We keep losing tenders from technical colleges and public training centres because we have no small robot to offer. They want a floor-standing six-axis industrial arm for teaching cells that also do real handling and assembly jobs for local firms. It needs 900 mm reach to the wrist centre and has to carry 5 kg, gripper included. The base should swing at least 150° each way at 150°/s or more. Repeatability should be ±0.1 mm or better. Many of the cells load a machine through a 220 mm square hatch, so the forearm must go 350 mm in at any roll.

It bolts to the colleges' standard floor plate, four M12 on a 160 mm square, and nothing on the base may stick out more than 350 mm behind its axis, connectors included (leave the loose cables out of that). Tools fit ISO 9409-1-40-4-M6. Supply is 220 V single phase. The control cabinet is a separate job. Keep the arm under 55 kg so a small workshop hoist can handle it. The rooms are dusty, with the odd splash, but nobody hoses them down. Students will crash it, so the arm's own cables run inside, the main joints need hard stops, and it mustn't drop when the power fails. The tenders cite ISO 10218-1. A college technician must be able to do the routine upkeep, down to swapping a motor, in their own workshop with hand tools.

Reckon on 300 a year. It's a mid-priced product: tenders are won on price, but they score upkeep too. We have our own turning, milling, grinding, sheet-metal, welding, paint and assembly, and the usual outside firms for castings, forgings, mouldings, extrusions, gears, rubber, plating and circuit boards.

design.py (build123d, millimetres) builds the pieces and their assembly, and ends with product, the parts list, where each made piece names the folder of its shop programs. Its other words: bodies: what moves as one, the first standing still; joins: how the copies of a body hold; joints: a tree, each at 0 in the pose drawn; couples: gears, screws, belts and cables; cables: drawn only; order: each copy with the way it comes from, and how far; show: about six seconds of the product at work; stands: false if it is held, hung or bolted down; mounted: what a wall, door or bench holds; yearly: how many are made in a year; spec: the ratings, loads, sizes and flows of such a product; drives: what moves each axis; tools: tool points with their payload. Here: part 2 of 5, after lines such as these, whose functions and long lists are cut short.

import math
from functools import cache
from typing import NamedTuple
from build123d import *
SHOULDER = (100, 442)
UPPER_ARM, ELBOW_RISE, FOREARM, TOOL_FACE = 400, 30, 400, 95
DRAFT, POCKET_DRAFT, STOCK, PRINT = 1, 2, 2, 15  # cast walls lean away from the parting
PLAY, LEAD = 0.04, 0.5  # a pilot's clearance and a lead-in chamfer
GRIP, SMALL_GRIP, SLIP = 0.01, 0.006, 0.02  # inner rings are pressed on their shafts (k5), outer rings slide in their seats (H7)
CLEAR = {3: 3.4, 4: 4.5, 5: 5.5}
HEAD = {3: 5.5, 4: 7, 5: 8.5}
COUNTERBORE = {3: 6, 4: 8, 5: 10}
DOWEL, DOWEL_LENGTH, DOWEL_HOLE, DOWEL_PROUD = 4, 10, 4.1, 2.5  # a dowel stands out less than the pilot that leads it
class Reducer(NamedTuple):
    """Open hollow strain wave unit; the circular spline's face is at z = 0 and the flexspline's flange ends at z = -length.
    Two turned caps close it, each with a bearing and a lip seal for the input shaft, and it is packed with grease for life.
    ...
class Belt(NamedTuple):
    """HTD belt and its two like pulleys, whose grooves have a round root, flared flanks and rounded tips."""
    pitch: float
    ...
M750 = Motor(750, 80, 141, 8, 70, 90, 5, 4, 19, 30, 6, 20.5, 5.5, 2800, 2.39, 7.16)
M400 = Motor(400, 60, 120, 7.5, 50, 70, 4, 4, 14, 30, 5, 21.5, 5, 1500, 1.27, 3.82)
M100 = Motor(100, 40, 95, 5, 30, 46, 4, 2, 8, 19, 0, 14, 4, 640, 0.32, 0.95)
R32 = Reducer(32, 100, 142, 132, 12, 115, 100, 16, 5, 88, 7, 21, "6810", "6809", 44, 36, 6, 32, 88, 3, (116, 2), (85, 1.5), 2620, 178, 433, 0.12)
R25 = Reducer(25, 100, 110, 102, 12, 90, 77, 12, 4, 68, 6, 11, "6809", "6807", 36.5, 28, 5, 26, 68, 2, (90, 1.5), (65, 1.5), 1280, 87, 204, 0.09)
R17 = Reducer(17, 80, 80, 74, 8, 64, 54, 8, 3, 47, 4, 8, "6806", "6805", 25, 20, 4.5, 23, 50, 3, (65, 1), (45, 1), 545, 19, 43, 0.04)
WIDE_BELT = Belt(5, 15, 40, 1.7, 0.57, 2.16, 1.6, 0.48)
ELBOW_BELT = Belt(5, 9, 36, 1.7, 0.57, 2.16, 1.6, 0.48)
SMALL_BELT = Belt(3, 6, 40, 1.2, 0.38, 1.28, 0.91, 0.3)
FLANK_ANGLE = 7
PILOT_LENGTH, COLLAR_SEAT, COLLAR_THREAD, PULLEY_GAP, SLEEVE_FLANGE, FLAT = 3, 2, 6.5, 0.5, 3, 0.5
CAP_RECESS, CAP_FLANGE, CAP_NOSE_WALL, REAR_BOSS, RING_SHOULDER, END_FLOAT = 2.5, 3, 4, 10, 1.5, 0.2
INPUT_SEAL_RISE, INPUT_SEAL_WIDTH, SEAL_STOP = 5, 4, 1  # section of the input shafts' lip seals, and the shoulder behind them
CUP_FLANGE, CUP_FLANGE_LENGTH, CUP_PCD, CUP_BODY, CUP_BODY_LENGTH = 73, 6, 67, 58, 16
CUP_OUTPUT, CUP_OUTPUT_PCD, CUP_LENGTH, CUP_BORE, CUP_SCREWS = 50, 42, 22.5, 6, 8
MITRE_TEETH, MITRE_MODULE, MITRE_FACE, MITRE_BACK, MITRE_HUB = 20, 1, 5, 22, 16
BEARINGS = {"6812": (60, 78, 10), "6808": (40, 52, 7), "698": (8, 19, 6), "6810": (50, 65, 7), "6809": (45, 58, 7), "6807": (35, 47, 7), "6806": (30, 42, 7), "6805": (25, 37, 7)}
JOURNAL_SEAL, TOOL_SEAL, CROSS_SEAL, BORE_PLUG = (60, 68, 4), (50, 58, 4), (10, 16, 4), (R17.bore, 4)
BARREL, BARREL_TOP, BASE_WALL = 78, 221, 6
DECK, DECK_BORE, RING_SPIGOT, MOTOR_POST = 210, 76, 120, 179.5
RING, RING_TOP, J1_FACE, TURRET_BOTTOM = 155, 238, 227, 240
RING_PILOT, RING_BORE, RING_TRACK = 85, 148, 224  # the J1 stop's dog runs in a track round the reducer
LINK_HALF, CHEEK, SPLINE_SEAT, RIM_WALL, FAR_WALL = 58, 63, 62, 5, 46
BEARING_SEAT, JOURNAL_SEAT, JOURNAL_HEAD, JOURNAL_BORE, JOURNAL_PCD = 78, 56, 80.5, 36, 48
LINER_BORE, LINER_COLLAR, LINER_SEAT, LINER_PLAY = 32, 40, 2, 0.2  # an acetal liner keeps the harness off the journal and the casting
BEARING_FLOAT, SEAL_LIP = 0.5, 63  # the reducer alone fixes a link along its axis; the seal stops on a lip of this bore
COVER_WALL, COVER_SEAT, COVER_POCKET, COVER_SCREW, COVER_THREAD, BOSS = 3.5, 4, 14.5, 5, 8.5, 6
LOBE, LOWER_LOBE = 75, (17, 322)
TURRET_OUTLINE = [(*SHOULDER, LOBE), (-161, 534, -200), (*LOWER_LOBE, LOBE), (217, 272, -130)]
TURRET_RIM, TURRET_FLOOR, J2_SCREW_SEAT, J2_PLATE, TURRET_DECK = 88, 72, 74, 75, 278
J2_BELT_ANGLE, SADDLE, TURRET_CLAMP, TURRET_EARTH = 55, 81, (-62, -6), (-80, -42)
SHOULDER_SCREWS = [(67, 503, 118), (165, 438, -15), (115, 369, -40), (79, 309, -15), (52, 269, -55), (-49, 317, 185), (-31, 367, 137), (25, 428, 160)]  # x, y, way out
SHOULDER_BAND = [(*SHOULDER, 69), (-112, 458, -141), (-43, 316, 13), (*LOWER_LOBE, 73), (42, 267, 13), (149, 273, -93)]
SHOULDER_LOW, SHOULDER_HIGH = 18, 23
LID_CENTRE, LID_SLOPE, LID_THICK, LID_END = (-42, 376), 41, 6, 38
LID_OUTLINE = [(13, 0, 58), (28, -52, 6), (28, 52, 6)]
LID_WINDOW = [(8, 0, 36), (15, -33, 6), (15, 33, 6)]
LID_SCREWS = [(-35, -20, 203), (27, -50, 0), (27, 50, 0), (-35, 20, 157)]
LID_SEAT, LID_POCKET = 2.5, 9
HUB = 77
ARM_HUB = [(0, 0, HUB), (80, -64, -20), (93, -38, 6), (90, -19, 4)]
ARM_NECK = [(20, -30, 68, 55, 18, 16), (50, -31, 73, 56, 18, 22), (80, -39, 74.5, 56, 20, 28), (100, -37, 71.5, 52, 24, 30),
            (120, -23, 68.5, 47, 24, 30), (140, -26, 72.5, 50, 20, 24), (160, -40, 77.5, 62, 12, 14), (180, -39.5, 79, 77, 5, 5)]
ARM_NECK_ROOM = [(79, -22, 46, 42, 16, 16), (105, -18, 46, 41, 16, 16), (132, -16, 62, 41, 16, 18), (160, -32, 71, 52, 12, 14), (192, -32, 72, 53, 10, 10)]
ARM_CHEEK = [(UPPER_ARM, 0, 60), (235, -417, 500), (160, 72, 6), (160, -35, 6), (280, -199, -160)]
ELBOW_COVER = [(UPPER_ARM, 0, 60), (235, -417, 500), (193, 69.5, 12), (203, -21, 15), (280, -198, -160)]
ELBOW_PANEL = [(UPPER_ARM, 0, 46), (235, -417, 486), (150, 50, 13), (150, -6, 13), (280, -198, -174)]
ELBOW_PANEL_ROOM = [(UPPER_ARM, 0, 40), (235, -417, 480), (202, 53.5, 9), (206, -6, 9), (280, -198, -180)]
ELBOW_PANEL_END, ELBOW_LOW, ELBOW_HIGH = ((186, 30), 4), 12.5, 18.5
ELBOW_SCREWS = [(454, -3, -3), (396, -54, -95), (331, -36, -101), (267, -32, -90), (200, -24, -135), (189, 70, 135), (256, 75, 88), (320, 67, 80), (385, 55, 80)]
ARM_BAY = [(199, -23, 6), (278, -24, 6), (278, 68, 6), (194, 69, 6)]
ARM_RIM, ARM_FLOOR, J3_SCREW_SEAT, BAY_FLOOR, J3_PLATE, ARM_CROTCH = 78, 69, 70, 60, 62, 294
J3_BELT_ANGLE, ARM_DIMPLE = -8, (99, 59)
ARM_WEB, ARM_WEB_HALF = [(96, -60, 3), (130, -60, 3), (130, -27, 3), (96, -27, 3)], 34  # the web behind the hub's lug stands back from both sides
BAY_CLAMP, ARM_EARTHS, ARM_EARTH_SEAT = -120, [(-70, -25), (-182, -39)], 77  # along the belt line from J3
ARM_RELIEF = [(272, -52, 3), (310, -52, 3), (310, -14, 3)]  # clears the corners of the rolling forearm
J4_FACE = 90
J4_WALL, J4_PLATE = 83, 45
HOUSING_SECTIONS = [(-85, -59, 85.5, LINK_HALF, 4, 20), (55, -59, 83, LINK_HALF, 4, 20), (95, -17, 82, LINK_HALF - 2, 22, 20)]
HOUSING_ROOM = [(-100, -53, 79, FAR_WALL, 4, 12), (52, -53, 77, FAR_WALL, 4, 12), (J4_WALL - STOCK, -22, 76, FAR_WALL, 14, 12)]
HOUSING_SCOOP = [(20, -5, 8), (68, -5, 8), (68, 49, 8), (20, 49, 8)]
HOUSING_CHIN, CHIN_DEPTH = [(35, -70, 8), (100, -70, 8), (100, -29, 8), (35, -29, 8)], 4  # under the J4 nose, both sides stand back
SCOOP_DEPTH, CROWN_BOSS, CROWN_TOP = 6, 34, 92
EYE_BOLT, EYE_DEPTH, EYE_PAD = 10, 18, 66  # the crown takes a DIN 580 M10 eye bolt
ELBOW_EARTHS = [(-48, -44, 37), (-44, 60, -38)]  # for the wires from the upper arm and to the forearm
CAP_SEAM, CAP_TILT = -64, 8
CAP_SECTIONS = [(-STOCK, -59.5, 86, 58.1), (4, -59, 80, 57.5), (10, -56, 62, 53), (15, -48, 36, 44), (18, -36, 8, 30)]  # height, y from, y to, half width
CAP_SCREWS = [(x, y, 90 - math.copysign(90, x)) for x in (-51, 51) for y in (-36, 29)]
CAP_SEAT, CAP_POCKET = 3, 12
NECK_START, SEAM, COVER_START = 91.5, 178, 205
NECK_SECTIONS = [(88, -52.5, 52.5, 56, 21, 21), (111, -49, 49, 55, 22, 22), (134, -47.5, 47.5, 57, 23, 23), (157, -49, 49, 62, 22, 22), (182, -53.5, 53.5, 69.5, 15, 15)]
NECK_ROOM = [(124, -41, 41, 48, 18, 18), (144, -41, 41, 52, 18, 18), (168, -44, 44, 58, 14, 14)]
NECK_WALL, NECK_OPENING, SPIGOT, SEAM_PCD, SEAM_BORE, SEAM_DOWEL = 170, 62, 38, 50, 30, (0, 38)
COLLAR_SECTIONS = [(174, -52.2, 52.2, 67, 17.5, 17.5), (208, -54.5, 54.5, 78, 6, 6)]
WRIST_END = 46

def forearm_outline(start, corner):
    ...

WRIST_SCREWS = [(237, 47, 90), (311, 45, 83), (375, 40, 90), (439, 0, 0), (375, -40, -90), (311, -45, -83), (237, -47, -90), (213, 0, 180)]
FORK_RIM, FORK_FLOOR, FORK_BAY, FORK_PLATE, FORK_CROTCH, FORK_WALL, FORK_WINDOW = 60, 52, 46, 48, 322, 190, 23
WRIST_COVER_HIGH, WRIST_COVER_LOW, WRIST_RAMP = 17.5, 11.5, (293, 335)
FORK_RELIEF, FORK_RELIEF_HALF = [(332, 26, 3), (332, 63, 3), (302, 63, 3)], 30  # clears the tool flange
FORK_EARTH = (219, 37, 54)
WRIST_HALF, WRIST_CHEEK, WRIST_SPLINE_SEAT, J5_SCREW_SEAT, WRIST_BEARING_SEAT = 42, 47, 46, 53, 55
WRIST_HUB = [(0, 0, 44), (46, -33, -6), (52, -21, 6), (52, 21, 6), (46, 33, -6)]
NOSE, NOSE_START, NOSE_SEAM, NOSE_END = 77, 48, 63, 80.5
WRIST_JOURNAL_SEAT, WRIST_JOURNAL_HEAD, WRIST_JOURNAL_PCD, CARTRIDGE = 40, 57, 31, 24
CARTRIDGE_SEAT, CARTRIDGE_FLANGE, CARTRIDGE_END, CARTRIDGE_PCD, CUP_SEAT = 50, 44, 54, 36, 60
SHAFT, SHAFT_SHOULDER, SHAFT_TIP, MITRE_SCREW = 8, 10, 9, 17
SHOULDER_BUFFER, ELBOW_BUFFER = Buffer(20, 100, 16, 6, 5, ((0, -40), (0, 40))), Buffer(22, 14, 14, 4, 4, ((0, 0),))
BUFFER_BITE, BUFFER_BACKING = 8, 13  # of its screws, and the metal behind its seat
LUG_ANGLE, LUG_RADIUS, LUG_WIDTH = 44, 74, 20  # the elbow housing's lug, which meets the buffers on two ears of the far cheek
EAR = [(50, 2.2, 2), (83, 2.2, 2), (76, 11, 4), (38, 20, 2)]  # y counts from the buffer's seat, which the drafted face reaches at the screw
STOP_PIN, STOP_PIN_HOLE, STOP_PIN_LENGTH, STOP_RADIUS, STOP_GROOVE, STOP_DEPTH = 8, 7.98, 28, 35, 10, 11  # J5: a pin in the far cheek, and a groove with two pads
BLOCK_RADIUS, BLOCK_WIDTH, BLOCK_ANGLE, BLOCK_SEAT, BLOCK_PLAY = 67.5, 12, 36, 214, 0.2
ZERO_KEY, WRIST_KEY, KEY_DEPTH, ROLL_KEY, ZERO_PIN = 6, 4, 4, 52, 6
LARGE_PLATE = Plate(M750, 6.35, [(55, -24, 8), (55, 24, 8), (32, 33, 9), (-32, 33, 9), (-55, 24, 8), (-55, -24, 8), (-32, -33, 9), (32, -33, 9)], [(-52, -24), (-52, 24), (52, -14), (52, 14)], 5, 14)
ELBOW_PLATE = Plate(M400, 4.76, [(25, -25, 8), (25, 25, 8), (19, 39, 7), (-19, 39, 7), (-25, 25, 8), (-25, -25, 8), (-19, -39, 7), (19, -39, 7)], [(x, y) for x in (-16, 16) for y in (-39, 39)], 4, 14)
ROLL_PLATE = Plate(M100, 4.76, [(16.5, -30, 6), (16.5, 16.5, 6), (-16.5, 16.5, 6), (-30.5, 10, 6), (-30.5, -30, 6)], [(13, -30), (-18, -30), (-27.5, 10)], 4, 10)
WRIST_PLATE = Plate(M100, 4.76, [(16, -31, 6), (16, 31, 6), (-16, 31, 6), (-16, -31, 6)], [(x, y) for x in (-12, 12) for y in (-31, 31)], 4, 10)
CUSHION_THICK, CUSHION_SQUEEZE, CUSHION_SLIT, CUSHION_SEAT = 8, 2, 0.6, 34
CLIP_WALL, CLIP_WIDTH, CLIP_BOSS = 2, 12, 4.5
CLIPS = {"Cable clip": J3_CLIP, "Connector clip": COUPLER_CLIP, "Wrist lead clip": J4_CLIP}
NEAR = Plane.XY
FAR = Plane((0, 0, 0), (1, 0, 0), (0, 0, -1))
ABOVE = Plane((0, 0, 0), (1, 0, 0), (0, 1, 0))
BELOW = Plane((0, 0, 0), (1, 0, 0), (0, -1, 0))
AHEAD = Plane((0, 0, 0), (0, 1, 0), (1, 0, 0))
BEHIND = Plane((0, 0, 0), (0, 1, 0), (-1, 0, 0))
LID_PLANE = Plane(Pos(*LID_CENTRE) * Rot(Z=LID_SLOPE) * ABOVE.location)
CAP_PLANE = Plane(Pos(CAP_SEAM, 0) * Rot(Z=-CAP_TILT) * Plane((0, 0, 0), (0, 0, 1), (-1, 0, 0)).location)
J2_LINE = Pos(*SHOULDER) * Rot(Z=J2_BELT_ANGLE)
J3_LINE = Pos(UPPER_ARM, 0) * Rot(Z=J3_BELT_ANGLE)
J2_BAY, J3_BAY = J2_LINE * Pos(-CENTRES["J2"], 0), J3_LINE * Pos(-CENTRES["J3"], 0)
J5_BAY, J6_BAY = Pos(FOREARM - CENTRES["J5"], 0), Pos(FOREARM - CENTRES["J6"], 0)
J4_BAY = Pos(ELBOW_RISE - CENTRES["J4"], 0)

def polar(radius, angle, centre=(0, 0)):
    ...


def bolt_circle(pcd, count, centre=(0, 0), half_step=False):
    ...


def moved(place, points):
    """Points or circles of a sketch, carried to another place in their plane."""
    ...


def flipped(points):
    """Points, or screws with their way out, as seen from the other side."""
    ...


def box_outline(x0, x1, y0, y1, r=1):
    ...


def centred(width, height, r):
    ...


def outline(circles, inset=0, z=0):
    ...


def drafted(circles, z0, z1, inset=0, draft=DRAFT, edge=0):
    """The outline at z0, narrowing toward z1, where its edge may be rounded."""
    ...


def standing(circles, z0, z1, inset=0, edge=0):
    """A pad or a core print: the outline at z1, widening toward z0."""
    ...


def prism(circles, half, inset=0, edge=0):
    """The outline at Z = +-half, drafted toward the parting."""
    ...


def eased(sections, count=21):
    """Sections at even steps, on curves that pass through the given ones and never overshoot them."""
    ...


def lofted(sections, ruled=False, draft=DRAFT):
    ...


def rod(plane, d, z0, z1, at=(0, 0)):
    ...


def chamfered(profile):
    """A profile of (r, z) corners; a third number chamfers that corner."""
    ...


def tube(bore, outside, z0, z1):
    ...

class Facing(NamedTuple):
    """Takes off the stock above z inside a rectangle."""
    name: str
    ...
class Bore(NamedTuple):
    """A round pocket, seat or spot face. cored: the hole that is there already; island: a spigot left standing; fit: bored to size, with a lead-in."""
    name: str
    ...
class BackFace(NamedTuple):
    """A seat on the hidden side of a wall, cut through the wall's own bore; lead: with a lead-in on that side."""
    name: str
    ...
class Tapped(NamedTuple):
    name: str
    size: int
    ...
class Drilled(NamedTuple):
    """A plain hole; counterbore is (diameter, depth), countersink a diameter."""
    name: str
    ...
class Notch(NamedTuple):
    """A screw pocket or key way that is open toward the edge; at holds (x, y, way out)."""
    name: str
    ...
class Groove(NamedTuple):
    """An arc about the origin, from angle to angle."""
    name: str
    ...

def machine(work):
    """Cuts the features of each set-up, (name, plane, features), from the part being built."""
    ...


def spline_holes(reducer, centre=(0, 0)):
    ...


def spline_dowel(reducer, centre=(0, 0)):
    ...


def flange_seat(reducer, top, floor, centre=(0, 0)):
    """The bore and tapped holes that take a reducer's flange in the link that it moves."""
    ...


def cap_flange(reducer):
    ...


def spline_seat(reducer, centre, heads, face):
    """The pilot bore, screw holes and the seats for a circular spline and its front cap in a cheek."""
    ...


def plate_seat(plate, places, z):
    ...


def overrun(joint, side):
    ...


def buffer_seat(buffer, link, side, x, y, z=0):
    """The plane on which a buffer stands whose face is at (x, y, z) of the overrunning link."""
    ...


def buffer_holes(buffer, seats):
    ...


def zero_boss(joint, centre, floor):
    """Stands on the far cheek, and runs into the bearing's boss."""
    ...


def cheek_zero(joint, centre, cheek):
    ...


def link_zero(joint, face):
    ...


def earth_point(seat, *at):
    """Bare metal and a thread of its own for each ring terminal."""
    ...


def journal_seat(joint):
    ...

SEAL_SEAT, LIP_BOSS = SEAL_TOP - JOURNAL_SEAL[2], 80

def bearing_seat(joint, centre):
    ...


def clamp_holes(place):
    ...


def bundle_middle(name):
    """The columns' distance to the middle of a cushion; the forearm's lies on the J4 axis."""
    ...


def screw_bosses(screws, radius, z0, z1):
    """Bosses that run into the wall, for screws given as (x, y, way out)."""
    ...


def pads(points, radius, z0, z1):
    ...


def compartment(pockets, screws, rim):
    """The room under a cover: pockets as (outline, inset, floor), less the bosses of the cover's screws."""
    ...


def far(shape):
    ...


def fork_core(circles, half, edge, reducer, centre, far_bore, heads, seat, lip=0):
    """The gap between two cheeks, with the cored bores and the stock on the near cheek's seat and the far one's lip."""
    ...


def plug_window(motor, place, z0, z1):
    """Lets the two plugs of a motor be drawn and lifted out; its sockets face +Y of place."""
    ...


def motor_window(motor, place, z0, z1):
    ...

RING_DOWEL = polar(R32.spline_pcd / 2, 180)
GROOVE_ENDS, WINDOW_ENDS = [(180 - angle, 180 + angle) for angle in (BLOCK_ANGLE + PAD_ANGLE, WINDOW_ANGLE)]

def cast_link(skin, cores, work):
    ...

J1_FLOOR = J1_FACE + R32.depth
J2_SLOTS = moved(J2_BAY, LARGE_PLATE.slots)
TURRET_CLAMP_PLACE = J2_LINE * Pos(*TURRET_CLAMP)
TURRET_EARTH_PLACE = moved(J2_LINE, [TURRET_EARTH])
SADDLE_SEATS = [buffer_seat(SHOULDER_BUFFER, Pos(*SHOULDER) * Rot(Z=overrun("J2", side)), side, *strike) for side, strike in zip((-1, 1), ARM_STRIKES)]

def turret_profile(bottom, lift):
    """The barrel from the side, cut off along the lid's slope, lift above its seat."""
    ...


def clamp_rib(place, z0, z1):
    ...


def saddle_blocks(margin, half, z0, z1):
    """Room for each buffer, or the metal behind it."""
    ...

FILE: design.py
@cache
def turret_skin():
    with BuildPart() as skin:
        add(rod(ABOVE, 2 * BARREL, TURRET_BOTTOM - 10, SHOULDER[1]))
        add(prism(turret_profile(TURRET_BOTTOM - STOCK, STOCK), BARREL + 1), mode=Mode.INTERSECT)
        add(prism(TURRET_OUTLINE, TURRET_RIM + STOCK))
        room = compartment([(TURRET_OUTLINE, RIM_WALL, TURRET_FLOOR)], SHOULDER_SCREWS, TURRET_RIM) - rod(ABOVE, R32.flange + 8, TURRET_BOTTOM, J1_FLOOR + 2)
        add([room, far(room)], mode=Mode.SUBTRACT)
        add(pads([SHOULDER], R32.spline_pcd / 2 + 5.5, TURRET_FLOOR - 1, J2_SCREW_SEAT + STOCK))
        add(pads(J2_SLOTS, 7, TURRET_FLOOR - 1, J2_PLATE + STOCK))
        add(pads([SHOULDER], BEARINGS["6812"][1] / 2 + 6, 1 - TURRET_FLOOR, -BEARING_SEAT - STOCK))
        add(zero_boss("J2", SHOULDER, TURRET_FLOOR))
        add(pads(TURRET_EARTH_PLACE, BOSS, 1 - TURRET_FLOOR, -BEARING_SEAT - STOCK))
        add(clamp_rib(TURRET_CLAMP_PLACE, 1 - TURRET_FLOOR, -TURRET_RIM - STOCK))
    return skin.part


@cache
def turret_cores():
    with BuildPart() as gap:
        add(fork_core(moved(J2_LINE, box_outline(-SADDLE, LOBE + PRINT, -100, 100, 6)), CHEEK, 4, R32, SHOULDER, SEAL_LIP, J2_SCREW_SEAT, BEARING_SEAT, LIP_BOSS))
        add(saddle_blocks(1.5, CHEEK - 1, 0, 2 * SHOULDER_BUFFER.thick))
    with BuildPart() as core:
        add(rod(ABOVE, 2 * (BARREL - BASE_WALL), TURRET_DECK, SHOULDER[1]))
        add(prism(TURRET_OUTLINE, CHEEK + 2, BASE_WALL + 1))
        add(prism(turret_profile(TURRET_DECK + 1, -9), CHEEK + 1, edge=3), mode=Mode.INTERSECT)
        split(bisect_by=Plane(J2_LINE * Plane.YZ.offset(-SADDLE - BASE_WALL - 1).location), keep=Keep.BOTTOM)
        add(pads(J2_SLOTS[:2], 7, CHEEK + 3, CHEEK - 3), mode=Mode.SUBTRACT)
        add(saddle_blocks(7, CHEEK + 4, -BUFFER_BACKING, SHOULDER_BUFFER.thick), mode=Mode.SUBTRACT)
        add(rod(ABOVE, R32.boss + 4, J1_FLOOR - 5, TURRET_DECK + 5))
        add(rod(ABOVE, R32.flange - 2 * STOCK - 1, TURRET_BOTTOM - PRINT, J1_FLOOR - STOCK))
        extrude(LID_PLANE.location * outline(LID_WINDOW, z=-15), 15 + PRINT, dir=LID_PLANE.z_dir)
        add(motor_window(M750, J2_BAY, CHEEK - 3, TURRET_FLOOR + 10))
        add(standing(moved(J2_BAY, box_outline(-58, 40, -14, 44, 22)), 3 - CHEEK, -TURRET_FLOOR - 10))
        add(motor_window(M750, J2_BAY, 3 - CHEEK, -TURRET_FLOOR - 9))
        add(plug_window(M750, J2_BAY, 13 - CHEEK, -TURRET_FLOOR - 8))
    return [core.part, gap.part]


TURRET_WORK = [
    ("underside", BELOW, [
        Facing("underside", -TURRET_BOTTOM, 4, (-BARREL - 1, BARREL + 1), (-BARREL - 1, BARREL + 1)),
        *flange_seat(R32, -TURRET_BOTTOM, -J1_FLOOR),
        Notch("zeroing notch", ZERO_KEY, -TURRET_BOTTOM, -TURRET_BOTTOM - KEY_DEPTH, [(0, 2 - R32.flange / 2, -90)])]),
    ("belt side", NEAR, [
        Facing("cover rim", TURRET_RIM, STOCK, (-62, 180), (243, 521)),
        *spline_seat(R32, SHOULDER, J2_SCREW_SEAT, SPLINE_SEAT),
        *plate_seat(LARGE_PLATE, J2_SLOTS, J2_PLATE),
        Tapped("cover", COVER_SCREW, TURRET_RIM, COVER_THREAD, SHOULDER_SCREWS)]),
    ("cable side", FAR, [
        Facing("cover rim", TURRET_RIM, STOCK, (-62, 180), (-521, -243)),
        Bore("bearing boss", BEARINGS["6812"][1] + 14, BEARING_SEAT + STOCK, BEARING_SEAT, flipped([SHOULDER]), SEAL_LIP - 2 * STOCK - 1),
        *bearing_seat("J2", SHOULDER),
        *earth_point(BEARING_SEAT, *flipped(TURRET_EARTH_PLACE)),
        Tapped("cable clamp", 4, TURRET_RIM, 8, flipped(clamp_holes(TURRET_CLAMP_PLACE))),
        Tapped("cover", COVER_SCREW, TURRET_RIM, COVER_THREAD, flipped(SHOULDER_SCREWS))]),
    ("lid seat", LID_PLANE, [
        Facing("lid seat", 0, 4, (-70, LID_END + 3), (-BARREL - 12, BARREL + 12), 10),
        Tapped("lid", 4, 0, 11, LID_SCREWS)]),
    *buffer_holes(SHOULDER_BUFFER, SADDLE_SEATS),
]


def make_turret():
    return cast_link(turret_skin(), turret_cores(), TURRET_WORK)


# ================================================================ upper arm
J3_AXIS = (UPPER_ARM, 0)
J2_FLOOR = SPLINE_SEAT - R32.depth
J3_SLOTS = moved(J3_BAY, ELBOW_PLATE.slots)
ARM_LANE = -bundle_middle("elbow")
BAY_CLAMP_PLACE = J3_LINE * Pos(BAY_CLAMP, ARM_LANE + bundle_middle("bay"))
ARM_EARTH_PLACES = moved(J3_LINE, ARM_EARTHS)
LUG_ENDS = {side: Pos(*J3_AXIS) * Rot(Z=overrun("J3", side) + LUG_ANGLE) for side in (-1, 1)}
EAR_SEATS = [buffer_seat(ELBOW_BUFFER, lug, side, LUG_RADIUS, side * LUG_WIDTH / 2, -(CHEEK + ARM_RIM) / 2) for side, lug in LUG_ENDS.items()]


@cache
def arm_skin():
    with BuildPart() as skin:
        add(prism(ARM_CHEEK, ARM_RIM + STOCK))
        split(bisect_by=Plane.YZ.offset(ARM_NECK[-1][0]))
        add(lofted(eased(ARM_NECK), draft=1.5))
        add(prism(ARM_HUB, LINK_HALF, edge=2))
        step = drafted(ARM_WEB, LINK_HALF + 1, ARM_WEB_HALF, 0, POCKET_DRAFT)
        add([step, far(step)], mode=Mode.SUBTRACT)
        for side, lug in LUG_ENDS.items():
            ear = [(x, side * (LUG_WIDTH / 2 + ELBOW_BUFFER.thick + y), r) for x, y, r in EAR[::side]]
            add(standing(moved(lug, ear), 1 - CHEEK, -ARM_RIM - STOCK))
        room = compartment([(ELBOW_COVER, RIM_WALL, ARM_FLOOR), (ARM_BAY, 0, BAY_FLOOR)], ELBOW_SCREWS, ARM_RIM)
        add([room, far(room)], mode=Mode.SUBTRACT)
        add(pads([J3_AXIS], R25.spline_pcd / 2 + 5, ARM_FLOOR - 1, J3_SCREW_SEAT + STOCK))
        add(pads(J3_SLOTS, 6, BAY_FLOOR - 1, J3_PLATE + STOCK))
        add(pads([J3_AXIS], BEARINGS["6812"][1] / 2 + 6, 1 - ARM_FLOOR, -BEARING_SEAT - STOCK))
        add(zero_boss("J3", J3_AXIS, ARM_FLOOR))
        add(screw_bosses([(x, y, way + 180) for x, y, way in ELBOW_SCREWS if x > UPPER_ARM - 20], BOSS - 1, 1 - ARM_FLOOR, 1 - BEARING_SEAT))  # ribs to the bearing boss
        add(clamp_rib(BAY_CLAMP_PLACE, 1 - BAY_FLOOR, -ARM_RIM - STOCK))
        add(pads(ARM_EARTH_PLACES, BOSS, 1 - BAY_FLOOR, -ARM_EARTH_SEAT - STOCK))
    return skin.part


@cache
def arm_cores():
    with BuildPart() as gap:
        add(fork_core(box_outline(ARM_CROTCH, UPPER_ARM + 60 + PRINT, -108, 108, 14), CHEEK, 10, R25, J3_AXIS, SEAL_LIP, J3_SCREW_SEAT, BEARING_SEAT, LIP_BOSS))
        add(prism(ARM_RELIEF, BAY_FLOOR - 5))
    with BuildPart() as core:
        add(drafted([(0, 0, HUB - BASE_WALL)], J2_FLOOR - 16, -FAR_WALL, edge=4))
        add(drafted(box_outline(20, 90, -16, 42, 8), J2_FLOOR - 18, -36, edge=6))
        add(lofted(ARM_NECK_ROOM, ruled=True))
        add(prism(ARM_BAY, BAY_FLOOR - 6, -2, edge=4))
        add(prism(ARM_RELIEF, BAY_FLOOR, -6), mode=Mode.SUBTRACT)
        add(pads([(0, 0)], R32.boss / 2 + 2, J2_FLOOR - 19, J2_FLOOR + 5))
        add(pads([(0, 0)], R32.flange / 2 - STOCK - 1.3, J2_FLOOR + STOCK, LINK_HALF + PRINT))
        add(pads([(0, 0)], JOURNAL_BORE / 2 - STOCK - 0.5, 5 - FAR_WALL, -LINK_HALF - PRINT))
        add(motor_window(M400, J3_BAY, BAY_FLOOR - 10, BAY_FLOOR + 12))
        add(standing(moved(J3_BAY, box_outline(-46, 33, -32, 32, 8)), 10 - BAY_FLOOR, -BAY_FLOOR - 12))
        add(plug_window(M400, J3_BAY, 11 - BAY_FLOOR, -BAY_FLOOR - 11))
    return [core.part, gap.part]


ARM_WORK = [
    ("belt side", NEAR, [
        Facing("cover rim", ARM_RIM, STOCK, (175, 464), (-64, 87)),
        *flange_seat(R32, LINK_HALF, J2_FLOOR),
        *spline_seat(R25, J3_AXIS, J3_SCREW_SEAT, SPLINE_SEAT),
        *plate_seat(ELBOW_PLATE, J3_SLOTS, J3_PLATE),
        Bore("seat for the transport brace", 14.287, LINK_HALF, 36, [ARM_DIMPLE]),
        Tapped("transport brace", 6, 36, 10, [ARM_DIMPLE]),
        Tapped("cover", COVER_SCREW, ARM_RIM, COVER_THREAD, ELBOW_SCREWS)]),
    ("cable side", FAR, [
        Facing("cover rim", ARM_RIM, STOCK, (175, 464), (-92, 92)),
        *journal_seat("J2"),
        *bearing_seat("J3", J3_AXIS),
        *earth_point(ARM_EARTH_SEAT, *flipped(ARM_EARTH_PLACES)),
        Tapped("cable clamp", 4, ARM_RIM, 8, flipped(clamp_holes(BAY_CLAMP_PLACE))),
        Tapped("cover", COVER_SCREW, ARM_RIM, COVER_THREAD, flipped(ELBOW_SCREWS))]),
    *buffer_holes(ELBOW_BUFFER, EAR_SEATS),
]


def make_upper_arm():
    return cast_link(arm_skin(), arm_cores(), ARM_WORK)


# ================================================================ elbow housing
J3_FLOOR = SPLINE_SEAT - R25.depth
J4_AXIS = (ELBOW_RISE, 0)
J4_SLOTS = moved(J4_BAY, ROLL_PLATE.slots)
# Bosses for the clips and the earth screws: cast face, hole, way to the wall, radius
ELBOW_BOSSES = [*[(clip.seat[0], clip.hole, 90 + clip.turn, CLIP_BOSS) for clip in CLIPS.values()], *[(x - STOCK, (y, -z), math.copysign(90, -z), BOSS) for x, y, z in ELBOW_EARTHS]]


@cache
def housing_skin():
    back = moved(Pos(CAP_SEAM, 0) * Rot(Z=-CAP_TILT), [(1 - STOCK, 100, 1), (1 - STOCK, -80, 1)])
    with BuildPart() as skin:
        add(lofted(HOUSING_SECTIONS, ruled=True, draft=POCKET_DRAFT))
        add(rod(ABOVE, CROWN_BOSS, 70, CROWN_TOP + 5))
        add(prism([(back[0][0] - 1.2, CROWN_TOP - 2, 1), back[1], (J4_FACE + STOCK - 1, -80, 1), (J4_FACE + STOCK - 1, CROWN_TOP - 2, 1)], LINK_HALF + 1), mode=Mode.INTERSECT)
        scoop, chin = (drafted(plan, LINK_HALF + 1, LINK_HALF - depth, -1, 45) - standing([(0, 0, R25.flange / 2 + 4)], LINK_HALF - 10, LINK_HALF + 2)
                       for plan, depth in ((HOUSING_SCOOP, SCOOP_DEPTH), (HOUSING_CHIN, CHIN_DEPTH)))
        add([scoop, chin, far(chin)], mode=Mode.SUBTRACT)
        add(standing(moved(Rot(Z=LUG_ANGLE) * Pos(LUG_RADIUS, 0), centred(ELBOW_BUFFER.width, LUG_WIDTH, 2)), -FAR_WALL - 4, -ARM_RIM, edge=1))
    return skin.part


@cache
def housing_cores():
    with BuildPart() as core:
        add(lofted(HOUSING_ROOM, ruled=True))
        add(rod(NEAR, R25.flange + 8, J3_FLOOR - 8, LINK_HALF), mode=Mode.SUBTRACT)
        with BuildSketch(AHEAD.offset(J4_PLATE + 2)):  # ledges for the J4 motor plate
            Polygon((-60, -50), (5, -50), (5, -23), (-37.5, -23), (-37.5, 18), (-60, 18), align=None)
        extrude(amount=6, mode=Mode.SUBTRACT)
        add([rod(AHEAD, 10, J4_PLATE - STOCK, J4_PLATE + 4, place) for place in J4_SLOTS], mode=Mode.SUBTRACT)
        add(rod(ABOVE, 2 * EYE_BOLT + 2, EYE_PAD, CROWN_TOP), mode=Mode.SUBTRACT)
        for x, hole, out, radius in ELBOW_BOSSES:
            with BuildSketch(BEHIND.offset(-x)), Locations(polar(BOSS, out, hole)):
                SlotCenterToCenter(2 * BOSS, 2 * radius, rotation=out)
            extrude(amount=-14, mode=Mode.SUBTRACT)
        add(pads([(0, 0)], R25.boss / 2 + 2, J3_FLOOR - 12, J3_FLOOR + 5))
        add(pads([(0, 0)], R25.flange / 2 - STOCK - 1.3, J3_FLOOR + STOCK, LINK_HALF + PRINT))
        add(pads([(0, 0)], JOURNAL_BORE / 2 - STOCK - 0.5, 5 - FAR_WALL, -LINK_HALF - PRINT))
        add(rod(AHEAD, R17.pilot - 2 * STOCK, J4_WALL - 5, J4_FACE + PRINT, J4_AXIS))
        add([rod(AHEAD, HEAD[3] + 1.5, CAP_SEAM, J4_WALL - 10, hole) for hole in spline_holes(R17, J4_AXIS)[1:3]])  # lets two of J4's spline screws and their key pass under J3's seat
    return [core.part]


HOUSING_WORK = [
    ("belt side", NEAR, flange_seat(R25, LINK_HALF, J3_FLOOR)),
    ("cable side", FAR, journal_seat("J3")),
    ("front", AHEAD, [
        Facing("J4 face", J4_FACE, 4, (-30, 86), (-LINK_HALF - 1, LINK_HALF + 1)),
        Bore("reducer pilot", R17.pilot, J4_FACE, J4_WALL - STOCK - 1, [J4_AXIS], R17.pilot - 2 * STOCK, True),
        BackFace("seat of the front cap", cap_flange(R17) + 2, J4_WALL, R17.pilot, J4_AXIS, True),
        Drilled("spline screws", CLEAR[3], J4_FACE, J4_FACE - J4_WALL + 1, spline_holes(R17, J4_AXIS)),
        Drilled("spline dowel", DOWEL_HOLE, J4_FACE, DOWEL_PROUD + 1.5, [spline_dowel(R17, J4_AXIS)]),
        Notch("zeroing notch", ZERO_KEY, J4_FACE, J4_FACE - KEY_DEPTH, [(ELBOW_RISE, -ROLL_KEY, -90)])]),
    ("cap seat", CAP_PLANE, [
        Facing("cap seat", 0, 4, (-LINK_HALF - 1, LINK_HALF + 1), (-63, 90)),
        Tapped("cap", 4, 0, 7.5, CAP_SCREWS)]),
    ("motor ledges", BEHIND, [
        Bore("motor plate pads", 19.05, STOCK - J4_PLATE, -J4_PLATE, flipped(J4_SLOTS)),
        plate_seat(ROLL_PLATE, flipped(J4_SLOTS), -J4_PLATE)[1],
        *[feature for x, y, z in ELBOW_EARTHS for feature in earth_point(-x, (y, -z))],
        *[Tapped(name.lower(), 4, -clip.seat[0], 9.5, [clip.hole]) for name, clip in CLIPS.items()]]),
    ("crown", ABOVE, [Tapped("eye bolt", EYE_BOLT, CROWN_TOP + 0.1, EYE_DEPTH, [(0, 0)])]),
]


def make_elbow_housing():
    return cast_link(housing_skin(), housing_cores(), HOUSING_WORK)


# ================================================================ forearm neck and fork
J4_FLOOR = J4_FACE + R17.depth
J5_AXIS = (FOREARM, 0)
SEAM_HOLES = bolt_circle(SEAM_PCD, 6)
J5_SLOTS, J6_SLOTS = moved(J5_BAY, WRIST_PLATE.slots), moved(J6_BAY, WRIST_PLATE.slots)
STOP_PLACE = polar(STOP_RADIUS, 180, J5_AXIS)
COLLAR_END = COVER_START - 0.5


@cache
def neck_skin():
    with BuildPart() as skin:
        add(lofted(NECK_SECTIONS))
        add(prism(box_outline(NECK_START - STOCK, SEAM + STOCK, -70, 70), 72), mode=Mode.INTERSECT)
        add(rod(AHEAD, SPIGOT + 2 * STOCK, SEAM - 5, SEAM + 10) & prism(box_outline(SEAM - 10, SEAM + PILOT_LENGTH + STOCK, -30, 30), 30))
    return skin.part


@cache
def neck_cores():
    with BuildPart() as core:
        add(lofted(NECK_ROOM))
        add(rod(AHEAD, R17.flange - 2 * STOCK - 1, NECK_START - PRINT, J4_FLOOR - STOCK))
        add(rod(AHEAD, NECK_OPENING, J4_FLOOR - 5, J4_FLOOR + 10))
        add(rod(AHEAD, SEAM_BORE, NECK_WALL - 5, SEAM + PILOT_LENGTH + PRINT))
    return [core.part]


NECK_WORK = [
    ("J4 end", BEHIND, [
        Facing("J4 end", -NECK_START, 4, (-55, 55), (-58, 58)),
        *flange_seat(R17, -NECK_START, -J4_FLOOR),
        Notch("zeroing notch", ZERO_KEY, -NECK_START, -NECK_START - KEY_DEPTH, [(0, ROLL_KEY, 90)]),
        Bore("seat of the seam screws", SEAM_PCD + 10, STOCK - NECK_WALL, -NECK_WALL, cored=SEAM_BORE)]),
    ("fork end", AHEAD, [
        Facing("spigot end", SEAM + PILOT_LENGTH, 4, (-56, 56), (-71, 71)),
        Bore("seam face and spigot", 180, SEAM + PILOT_LENGTH, SEAM, island=SPIGOT - PLAY),
        Drilled("seam screws", CLEAR[5], SEAM, SEAM - NECK_WALL + 1, SEAM_HOLES),
        Drilled("dowel", DOWEL, SEAM, 6, [SEAM_DOWEL], reamed=True)]),
]


def make_forearm_neck():
    return cast_link(neck_skin(), neck_cores(), NECK_WORK)

@cache
def fork_skin():
    with BuildPart() as skin:
        add(lofted(COLLAR_SECTIONS))
        add(prism(box_outline(SEAM - STOCK, COVER_START + 1, -70, 70), 80), mode=Mode.INTERSECT)
        add(prism(forearm_outline(COVER_START - 4, 1), FORK_RIM + STOCK))
        room = compartment([(forearm_outline(COVER_START + 1, 10), RIM_WALL, FORK_FLOOR), (box_outline(COVER_START + 8, FORK_CROTCH - 4, -44, 44, 5), 0, FORK_BAY)], WRIST_SCREWS, FORK_RIM)
        add([room, far(room)], mode=Mode.SUBTRACT)
        add(pads([J5_AXIS], R17.spline_pcd / 2 + 4, FORK_FLOOR - 1, J5_SCREW_SEAT + STOCK))
        add(pads(J5_SLOTS, 6, FORK_BAY - 1, FORK_PLATE + STOCK))
        add(pads(J6_SLOTS, 6, 1 - FORK_BAY, -FORK_PLATE - STOCK))
        add(pads([J5_AXIS], BEARINGS["6808"][1] / 2 + 2.5, 1 - FORK_FLOOR, -WRIST_BEARING_SEAT - STOCK))
        add(pads([STOP_PLACE], STOP_PIN + 2, 1 - FORK_FLOOR, -FORK_RIM - STOCK))
        add(zero_boss("J5", J5_AXIS, FORK_FLOOR))
        add(standing([(*polar(out, 135, FORK_EARTH), BOSS) for out in (0, 8)], FORK_BAY - 1, FORK_EARTH[2] + STOCK))
    return skin.part


@cache
def fork_cores():
    reliefs = [FORK_RELIEF, [(x, -y, r) for x, y, r in FORK_RELIEF[::-1]]]
    with BuildPart() as gap:
        add(fork_core(box_outline(FORK_CROTCH, FOREARM + WRIST_END + PRINT, -70, 70, 10), WRIST_CHEEK, 6, R17, J5_AXIS, BEARINGS["6808"][1], J5_SCREW_SEAT, WRIST_BEARING_SEAT))
        add([prism(relief, FORK_RELIEF_HALF, edge=2) for relief in reliefs])
    with BuildPart() as core:
        add(prism(box_outline(FORK_WALL, FORK_CROTCH - 6, -46, 46, 8), FORK_BAY - 6, edge=4))
        add([prism(relief, FORK_RELIEF_HALF + 5, -5) for relief in reliefs], mode=Mode.SUBTRACT)
        add(prism(box_outline(COVER_START + 17, FORK_CROTCH - 6.5, -FORK_WINDOW, FORK_WINDOW, 4), FORK_BAY + 10))
        add(rod(AHEAD, SEAM_BORE, SEAM - PRINT, FORK_WALL + 5))
        add(plug_window(M100, J5_BAY, 10 - FORK_BAY, -FORK_BAY - 9))
        add(plug_window(M100, J6_BAY * Rot(Z=180), FORK_BAY - 10, FORK_BAY + 9))
        add(standing(box_outline(FORK_EARTH[0] - 4, FORK_EARTH[0] + 8, 8, FORK_WINDOW - 1, 3), FORK_BAY - 10, FORK_BAY + 8))  # way for the earth wire
    return [core.part, gap.part]


FORK_WORK = [
    ("belt side", NEAR, [
        Facing("cover rim", FORK_RIM, 20, (COLLAR_END, 470), (-70, 70), 10),
        *spline_seat(R17, J5_AXIS, J5_SCREW_SEAT, WRIST_SPLINE_SEAT),
        *plate_seat(WRIST_PLATE, J5_SLOTS, FORK_PLATE),
        *earth_point(FORK_EARTH[2], FORK_EARTH[:2]),
        Tapped("cover", COVER_SCREW, FORK_RIM, COVER_THREAD, WRIST_SCREWS)]),
    ("J6 belt side", FAR, [
        Facing("cover rim", FORK_RIM, 20, (COLLAR_END, 470), (-70, 70), 10),
        Bore("bearing boss", BEARINGS["6808"][1] + 8, FORK_RIM, WRIST_BEARING_SEAT, [J5_AXIS], 46),
        Bore("bearing seat", BEARINGS["6808"][1] + SLIP, WRIST_BEARING_SEAT, WRIST_CHEEK - 1, [J5_AXIS], 46, True),
        cheek_zero("J5", J5_AXIS, WRIST_CHEEK),
        Drilled("stop pin", STOP_PIN_HOLE, FORK_RIM, FORK_RIM - WRIST_CHEEK + 2, [STOP_PLACE], reamed=True),
        *plate_seat(WRIST_PLATE, J6_SLOTS, FORK_PLATE),
        Tapped("cover", COVER_SCREW, FORK_RIM, COVER_THREAD, WRIST_SCREWS)]),
    ("neck end", BEHIND, [
        Facing("seam face", -SEAM, 4, (-56, 56), (-71, 71)),
        Bore("spigot seat", SPIGOT, -SEAM, -SEAM - PILOT_LENGTH - 0.5, cored=SEAM_BORE, fit=True),
        Bore("cushion seat", CUSHION_SEAT, -SEAM - PILOT_LENGTH - 0.5, -FORK_WALL - 1, cored=SEAM_BORE),
        Tapped("seam screws", 5, -SEAM, 13.6, SEAM_HOLES),
        Drilled("dowel", DOWEL_HOLE, -SEAM, 6, flipped([SEAM_DOWEL]))]),
]


def make_forearm_fork():
    return cast_link(fork_skin(), fork_cores(), FORK_WORK)


# ================================================================ wrist body
J5_FLOOR = WRIST_SPLINE_SEAT - R17.depth
CUP_HOLES = bolt_circle(CUP_PCD, CUP_SCREWS, half_step=True)
CARTRIDGE_HOLES = bolt_circle(CARTRIDGE_PCD, 4, half_step=True)
WRIST_JOURNAL_HOLES = bolt_circle(WRIST_JOURNAL_PCD, 4, half_step=True)
STOP_ANGLES = tuple(180 + overrun("J5", side) + side * 2 * math.degrees(math.asin((STOP_GROOVE + STOP_PIN) / 4 / STOP_RADIUS)) for side in (-1, 1))
GREASE_PORT = WRIST_HUB[0][2] + 1


@cache
def wrist_skin():
    with BuildPart() as skin:
        add(rod(AHEAD, NOSE, NOSE_START - 3, NOSE_SEAM + 5))
        add(prism(box_outline(NOSE_SEAM - 6, NOSE_SEAM + 4, NOSE / 2 - 4, NOSE / 2 + 2), 3))  # zero mark
        add(prism(box_outline(NOSE_START, NOSE_SEAM + STOCK, -50, 50), WRIST_HALF), mode=Mode.INTERSECT)
        add(prism(WRIST_HUB, WRIST_HALF, edge=1.5) - rod(AHEAD, 120, NOSE_START + 2, NOSE_SEAM))
    return skin.part


@cache
def wrist_cores():
    with BuildPart() as core:
        add(drafted([(0, 0, 30)], J5_FLOOR + 5, -26, edge=4))
        add(pads([(0, 0)], R17.flange / 2 - STOCK - 1.1, J5_FLOOR + STOCK, WRIST_HALF + PRINT))
        add(pads([(0, 0)], CARTRIDGE / 2 - STOCK - 0.6, -20, -WRIST_HALF - PRINT))
        add(rod(AHEAD, CARTRIDGE - 2 * STOCK, 20, CARTRIDGE_SEAT + 5))
        add(rod(AHEAD, CARTRIDGE_FLANGE - STOCK, CARTRIDGE_SEAT + STOCK, NOSE_SEAM + PRINT))
    return [core.part]


WRIST_WORK = [
    ("J5 reducer side", NEAR, flange_seat(R17, WRIST_HALF, J5_FLOOR)),
    ("journal side", FAR, [
        Bore("journal seat", BEARINGS["6808"][0] + 2, WRIST_HALF, WRIST_JOURNAL_SEAT, cored=CARTRIDGE - 2 * STOCK - 2),
        Bore("journal pilot", CARTRIDGE, WRIST_JOURNAL_SEAT, 24, cored=CARTRIDGE - 2 * STOCK - 2, fit=True),
        Tapped("journal", 3, WRIST_JOURNAL_SEAT, 8.5, WRIST_JOURNAL_HOLES),
        Groove("stop groove", STOP_GROOVE, WRIST_HALF, WRIST_HALF - STOP_DEPTH, STOP_RADIUS, STOP_ANGLES),
        link_zero("J5", WRIST_HALF)]),
    ("nose", AHEAD, [
        Facing("nose face", NOSE_SEAM, 4, (-42, 42), (-42, 42)),
        Bore("reducer seat", CUP_FLANGE, NOSE_SEAM, CUP_SEAT, cored=CARTRIDGE_FLANGE - STOCK, fit=True),
        Bore("cartridge recess", CARTRIDGE_FLANGE + 2, CUP_SEAT, CARTRIDGE_SEAT, cored=CARTRIDGE - 2 * STOCK),
        Bore("cartridge seat", CARTRIDGE, CARTRIDGE_SEAT, 24, cored=CARTRIDGE - 2 * STOCK, fit=True),
        Tapped("reducer", 3, CUP_SEAT, 8.3, CUP_HOLES),
        Tapped("cartridge", 3, CARTRIDGE_SEAT, 7, CARTRIDGE_HOLES)]),
    ("back", BEHIND, [Tapped("grease port", 8, GREASE_PORT, 18, [(0, 0)])]),
    ("side", ABOVE, [Tapped("grease vent", 8, GREASE_PORT, 18, [(0, 0)])]),  # is opened while the mitre gears are greased
]


def make_wrist_body():
    return cast_link(wrist_skin(), wrist_cores(), WRIST_WORK)


# ================================================================ covers; each has its rim on z = 0, and is cast as a skin round a core
def cover_room(circles, height, edge):
    return drafted(circles, -STOCK - 1, height - COVER_WALL, COVER_WALL, POCKET_DRAFT, edge)


def cover_bosses(screws, pocket, height):
    return screw_bosses(screws, pocket / 2 + 3, height, -STOCK - 2)


def cover_work(screws, size, pocket, seat, height, x, y):
    return [("rim", FAR, [Facing("rim", 0, STOCK, x, (-y[1], -y[0])), Drilled("screws", CLEAR[size], 0, seat + 1, flipped(screws))]),
            ("outside", NEAR, [Notch("screw pockets", pocket, height, seat, screws)])]


@cache
def shoulder_cover_casting():
    with BuildPart() as skin:
        add(drafted(TURRET_OUTLINE, -STOCK, SHOULDER_LOW, edge=8))
        add(drafted(SHOULDER_BAND, 2, SHOULDER_HIGH, edge=10))
    with BuildPart() as core:
        add(cover_room(TURRET_OUTLINE, SHOULDER_LOW, 4.5))
        add(drafted(SHOULDER_BAND, SHOULDER_LOW - 5, SHOULDER_HIGH - COVER_WALL, 6, 20))
        add(cover_bosses(SHOULDER_SCREWS, COVER_POCKET, SHOULDER_HIGH), mode=Mode.SUBTRACT)
    return skin.part, [core.part]


@cache
def elbow_cover_casting():
    (x, y), angle = ELBOW_PANEL_END
    with BuildPart() as skin:
        add(drafted(ELBOW_PANEL, 2, ELBOW_HIGH, edge=11))
        split(bisect_by=Plane(Pos(x, y) * Rot(Z=angle) * Rot(Y=6) * Plane.YZ.location))
        add(drafted(ELBOW_COVER, -STOCK, ELBOW_LOW, edge=8))
    with BuildPart() as core:
        add(cover_room(ELBOW_COVER, ELBOW_LOW, 4.5))
        add(drafted(ELBOW_PANEL_ROOM, ELBOW_LOW - 5, ELBOW_HIGH - COVER_WALL, 0, 20))
        add(cover_bosses(ELBOW_SCREWS, COVER_POCKET, ELBOW_HIGH), mode=Mode.SUBTRACT)
    return skin.part, [core.part]


def other_hand(casting):
    skin, cores = casting
    return skin.mirror(Plane.XZ), [core.mirror(Plane.XZ) for core in cores]


def wrist_ramp(drop):
    with BuildPart() as ramp:
        with BuildSketch(Plane.XZ):
            slope = (WRIST_COVER_HIGH - WRIST_COVER_LOW) / (WRIST_RAMP[1] - WRIST_RAMP[0])
            Polygon((WRIST_RAMP[0] - 20, WRIST_COVER_HIGH + 20 * slope - drop), (WRIST_RAMP[1], WRIST_COVER_LOW - drop), (470, WRIST_COVER_LOW - drop), (470, 30), align=None)
        extrude(amount=70, both=True)
    return ramp.part


@cache
def wrist_cover_casting():
    with BuildPart() as skin:
        add(drafted(forearm_outline(COVER_START - 25, 10), -STOCK, WRIST_COVER_HIGH, edge=9))
        split(bisect_by=Plane(Pos(COVER_START + 1, 0) * Rot(Y=DRAFT) * Plane.YZ.location))
        add(wrist_ramp(0), mode=Mode.SUBTRACT)
    with BuildPart() as core:
        add(cover_room(forearm_outline(COVER_START + 1, 12), WRIST_COVER_HIGH, 5.5))
        add(wrist_ramp(COVER_WALL), mode=Mode.SUBTRACT)
        add(cover_bosses(WRIST_SCREWS, COVER_POCKET, WRIST_COVER_HIGH), mode=Mode.SUBTRACT)
    return skin.part, [core.part]


def cap_outline(y0, y1, half, k=0):
    low, high = 4 + 3 * k, 20
    return [(low - half, y0 + low, low), (half - low, y0 + low, low), (half - high, y1 - high, high), (high - half, y1 - high, high)]


@cache
def elbow_cap_casting():
    with BuildPart() as skin:
        loft([outline(cap_outline(y0, y1, half, k), z=z) for k, (z, y0, y1, half) in enumerate(CAP_SECTIONS)])
    with BuildPart() as core:
        loft([outline(cap_outline(y0, y1, half, k), 5, z - COVER_WALL) for k, (z, y0, y1, half) in enumerate(CAP_SECTIONS)])
        add(cover_bosses(CAP_SCREWS, CAP_POCKET, CAP_SECTIONS[-1][0]), mode=Mode.SUBTRACT)
    return skin.part, [core.part]


SHOULDER_COVER_WORK = cover_work(SHOULDER_SCREWS, COVER_SCREW, COVER_POCKET, COVER_SEAT, SHOULDER_HIGH, (-62, 180), (243, 521))
FAR_SHOULDER_COVER_WORK = cover_work(flipped(SHOULDER_SCREWS), COVER_SCREW, COVER_POCKET, COVER_SEAT, SHOULDER_HIGH, (-62, 180), (-521, -243))
ELBOW_COVER_WORK = cover_work(ELBOW_SCREWS, COVER_SCREW, COVER_POCKET, COVER_SEAT, ELBOW_HIGH, (178, 464), (-64, 87))
FAR_ELBOW_COVER_WORK = cover_work(flipped(ELBOW_SCREWS), COVER_SCREW, COVER_POCKET, COVER_SEAT, ELBOW_HIGH, (178, 464), (-87, 64))
WRIST_COVER_WORK = cover_work(WRIST_SCREWS, COVER_SCREW, COVER_POCKET, COVER_SEAT, WRIST_COVER_HIGH, (200, 450), (-56, 56))
CAP_WORK = cover_work(CAP_SCREWS, 4, CAP_POCKET, CAP_SEAT, CAP_SECTIONS[-1][0], (-61, 61), (-62, 89))


def make_near_shoulder_cover():
    return cast_link(*shoulder_cover_casting(), SHOULDER_COVER_WORK)


def make_far_shoulder_cover():
    return cast_link(*other_hand(shoulder_cover_casting()), FAR_SHOULDER_COVER_WORK)


def make_near_elbow_cover():
    return cast_link(*elbow_cover_casting(), ELBOW_COVER_WORK)


def make_far_elbow_cover():
    return cast_link(*other_hand(elbow_cover_casting()), FAR_ELBOW_COVER_WORK)


@cache
def make_wrist_cover():
    return cast_link(*wrist_cover_casting(), WRIST_COVER_WORK)


def make_elbow_cap():
    return cast_link(*elbow_cap_casting(), CAP_WORK)


def make_turret_lid():
    with BuildPart() as lid:
        extrude(outline(LID_OUTLINE), LID_THICK, dir=(0, 0, 1))
        chamfer(lid.faces().sort_by(Axis.Z)[-1].edges(), LID_CHAMFER)
        machine(LID_WORK)
    return lid.part


LID_CHAMFER = 1.5
LID_WORK = [("outside", NEAR, [Notch("screw pockets", LID_POCKET, LID_THICK, LID_SEAT, LID_SCREWS, 12), Drilled("screws", CLEAR[4], LID_SEAT, LID_SEAT + 0.5, LID_SCREWS)])]


class Turning(NamedTuple):
    """groove: root diameter, middle and width of an O-ring's groove on the outside."""
    profile: list
    work: list = []
    groove: tuple = ()


def turned_piece(turning):
    with BuildPart() as piece:
        with BuildSketch(Plane.XZ):
            Polygon(*chamfered(turning.profile), align=None)
        revolve(axis=Axis.Z)
        if turning.groove:
            root, middle, width = turning.groove
            add(tube(root, 2 * root, middle - width / 2, middle + width / 2), mode=Mode.SUBTRACT)
        machine(turning.work)
    return piece.part


def counterbored(name, size, top, length, depth, at):
    return Drilled(name, CLEAR[size], top, length + 0.5, at, (COUNTERBORE[size], depth))


RING_BOTTOM = BARREL_TOP - PILOT_LENGTH
RING_FLOOR, RING_HEIGHT = J1_FACE - RING_BOTTOM, RING_TOP - RING_BOTTOM
TRACK_FLOOR = RING_TRACK - RING_BOTTOM
J1_RING = Turning(
    [(RING_PILOT / 2, 0, LEAD), (RING_SPIGOT / 2 - 2 * PLAY, 0, LEAD), (RING_SPIGOT / 2 - 2 * PLAY, PILOT_LENGTH + 0.2), (RING / 2, PILOT_LENGTH + 0.2, LEAD), (RING / 2, RING_HEIGHT, 0.8),
     (RING_BORE / 2, RING_HEIGHT, LEAD), (RING_BORE / 2, RING_FLOOR), (RING_PILOT / 2, RING_FLOOR, LEAD)],
    [("reducer side", NEAR, [Bore("the reducer's seat and the dog's track", RING_BORE, RING_FLOOR, TRACK_FLOOR, island=R32.spline + 1),
                             Groove("window for the stop block", BLOCK_WIDTH + 0.5, TRACK_FLOOR, PILOT_LENGTH, BLOCK_RADIUS, WINDOW_ENDS),
                             Drilled("spline screws", CLEAR[5], RING_FLOOR, RING_FLOOR + 0.5, spline_holes(R32)),
                             Drilled("dowels", DOWEL_HOLE, RING_FLOOR, RING_FLOOR + 0.5, [spline_dowel(R32), RING_DOWEL])])])


def make_j1_ring():
    return turned_piece(J1_RING)


class Pulley(NamedTuple):
    """Sits on a reducer's input collar, at z = 0; reach is the distance to the middle of the belt."""
    reducer: Reducer
    belt: Belt
    reach: float
    screw: int
    hollow: bool = True

    @property
    def teeth(self):
        return self.reach - self.belt.width / 2 - 1, self.reach + self.belt.width / 2 + 1

    @property
    def seat(self):
        return self.screw - COLLAR_THREAD + 1

    @property
    def holes(self):
        return bolt_circle(self.reducer.collar_pcd, 4)

    @property
    def turning(self):
        (start, end), bore, collar, hub, rim = self.teeth, self.hollow * self.reducer.bore / 2, self.reducer.collar / 2, pulley_hub(self.reducer) / 2, self.belt.radius
        well = (self.reducer.collar_pcd + HEAD[3] + 1) / 2
        return Turning([(bore, 0), (collar, 0), (collar, -COLLAR_SEAT, 0.3), (hub, -COLLAR_SEAT, 0.3), (hub, start), (rim, start), (rim, end, 0.3),
                        (well, end, 0.3), (well, self.seat), (bore, self.seat, 0.2) if bore else (0, self.seat)],
                       [("teeth and screw holes", NEAR, [Drilled("screws", CLEAR[3], self.seat, self.seat + 0.5, self.holes)])])


def pulley_hub(reducer):
    return reducer.collar + (2.6 if reducer is R17 else 5)


def groove_side(belt):
    """Half an HTD groove that opens toward +X: the centres of its root and its tip radius, then both ends of its flank, and where it meets the rim."""
    root = (belt.radius - belt.groove_depth + belt.root, 0)
    across = belt.root + belt.tip - root[0] * math.sin(math.radians(FLANK_ANGLE))
    angle = FLANK_ANGLE + math.degrees(math.asin(across / (belt.radius - belt.tip)))
    tip = polar(belt.radius - belt.tip, angle)
    return root, tip, polar(belt.root, 90 + FLANK_ANGLE, root), polar(-belt.tip, 90 + FLANK_ANGLE, tip), polar(belt.radius, angle)


def toothed(belt, z):
    _, _, low, high, mouth = groove_side(belt)
    (far_low, far_high, far_mouth), pitch = flipped([low, high, mouth]), 360 / belt.teeth
    with BuildLine() as tooth:
        RadiusArc(far_mouth, far_high, -belt.tip)
        Line(far_high, far_low)
        ThreePointArc(far_low, (belt.radius - belt.groove_depth, 0), low)
        Line(low, high)
        RadiusArc(high, mouth, -belt.tip)
        RadiusArc(mouth, *moved(Rot(Z=pitch), [far_mouth]), -belt.radius)
    with BuildSketch(Plane.XY.offset(z)) as sketch:
        make_face([Rot(Z=(k + 0.5) * pitch) * edge for k in range(belt.teeth) for edge in tooth.edges()])
    return sketch.sketch


LARGE_PULLEY = Pulley(R32, WIDE_BELT, J2_PLATE + M750.belt_line - SPLINE_SEAT - R32.collar_end, 20)
ELBOW_PULLEY = Pulley(R25, ELBOW_BELT, J3_PLATE + M400.belt_line - SPLINE_SEAT - R25.collar_end, 16)
ROLL_PULLEY = Pulley(R17, SMALL_BELT, J4_FACE - R17.collar_end - J4_PLATE + round(ROLL_PLATE.thick) - M100.belt_line, 30)
WRIST_PULLEY = Pulley(R17, SMALL_BELT, FORK_PLATE + M100.belt_line - WRIST_SPLINE_SEAT - R17.collar_end, 12, hollow=False)


@cache
def make_pulley(pulley):
    (start, end), belt = pulley.teeth, pulley.belt
    with BuildPart() as piece:
        add(turned_piece(pulley.turning))
        with BuildSketch(Plane.XY.offset(start)):
            Circle(belt.radius + 1)
            add(toothed(belt, 0), mode=Mode.SUBTRACT)
        extrude(amount=end - start, mode=Mode.SUBTRACT)
    return piece.part


def journal_turning():
    (bore, _, width), length, shoulder = BEARINGS["6812"], JOURNAL_HEAD - JOURNAL_SEAT, BEARING_SEAT - JOURNAL_SEAT
    pilot, seat = (bore - PLAY) / 2, (bore + GRIP) / 2
    return Turning([(JOURNAL_BORE / 2, LINER_SEAT, LEAD), (LINER_COLLAR / 2, LINER_SEAT), (LINER_COLLAR / 2, 0, 0.3), (pilot, 0, LEAD), (pilot, shoulder - width - 0.5), (seat, shoulder - width),
                    (seat, shoulder), (bore / 2 + 2.5, shoulder), (bore / 2 + 2.5, length, LEAD), (JOURNAL_BORE / 2, length, 1)],
                   [("screw holes", NEAR, [counterbored("screws", 4, length, length, 4, bolt_circle(JOURNAL_PCD, 6))])])


def wrist_journal_turning():
    (bore, _, width), small, depth = BEARINGS["6808"], BEARINGS["698"][1] + SLIP, BEARINGS["698"][2] + END_FLOAT / 4
    tip, shoulder, end = (z - WRIST_JOURNAL_SEAT for z in (MITRE_BACK, WRIST_BEARING_SEAT, WRIST_JOURNAL_HEAD))
    nose, body, seat = (CARTRIDGE - PLAY) / 2, (bore - PLAY) / 2, (bore + GRIP) / 2
    seal, seal_floor = CROSS_SEAL[1] / 2, CROSS_SEAL_SEAT - WRIST_JOURNAL_SEAT
    return Turning([(seal - SEAL_STOP, seal_floor), (seal, seal_floor), (seal, tip + depth, 0.3), (small / 2, tip + depth), (small / 2, tip, 0.3),
                    (nose, tip, LEAD), (nose, 0), (body, 0, LEAD), (body, shoulder - width - 0.5), (seat, shoulder - width), (seat, shoulder),
                    (bore / 2 + 1.5, shoulder), (bore / 2 + 1.5, end, 0.3), (small / 2, end, 0.3), (small / 2, end - depth), (seal, end - depth), (seal, end - depth - 1), (seal - SEAL_STOP, end - depth - 1, 0.3)],
                   [("screw holes", NEAR, [counterbored("screws", 3, end, end, 3.5, WRIST_JOURNAL_HOLES)])])


def cartridge_turning():
    small, depth = BEARINGS["698"][1] + SLIP, BEARINGS["698"][2] + END_FLOAT / 4
    tip, end, body = MITRE_BACK - CARTRIDGE_SEAT, CARTRIDGE_END - CARTRIDGE_SEAT, (CARTRIDGE - PLAY) / 2
    return Turning([(small / 2 - RING_SHOULDER, tip + depth), (small / 2, tip + depth), (small / 2, tip, 0.3), (body, tip, LEAD), (body, 0), (CARTRIDGE_FLANGE / 2, 0, 0.3), (CARTRIDGE_FLANGE / 2, end, 0.3),
                    (small / 2, end, 0.3), (small / 2, end - depth), (small / 2 - RING_SHOULDER, end - depth)],
                   [("screw holes", NEAR, [Drilled("screws", CLEAR[3], end, end + 0.5, CARTRIDGE_HOLES)])])


def shaft_flat(name, d, z0, z1):
    return Facing(name, d / 2 - FLAT, FLAT, (z0, z1), (-8, 8))


def shaft_profile(back):
    """From the gear's end, over two short bearing seats and the shoulder between them, to just past the face back."""
    free, seat, width = (SHAFT - SLIP) / 2, (SHAFT + SMALL_GRIP) / 2, BEARINGS["698"][2]
    return [(0, SHAFT_TIP), (free, SHAFT_TIP, LEAD), (free, MITRE_BACK - LEAD), (seat, MITRE_BACK), (seat, MITRE_BACK + width), (SHAFT_SHOULDER / 2, MITRE_BACK + width, 0.3),
            (SHAFT_SHOULDER / 2, back - width), (seat, back - width), (seat, back), (free, back + LEAD)]


ALONG_SHAFT = Plane((0, 0, 0), (0, 0, 1), (1, 0, 0))
CROSS_END = FORK_PLATE + M100.shaft_length
CROSS_SEAL_SEAT = MITRE_BACK + BEARINGS["698"][2] + 1 + CROSS_SEAL[2]  # the seal runs on the shaft's shoulder, behind the inner bearing
JOURNAL, WRIST_JOURNAL, BEARING_CARTRIDGE = journal_turning(), wrist_journal_turning(), cartridge_turning()
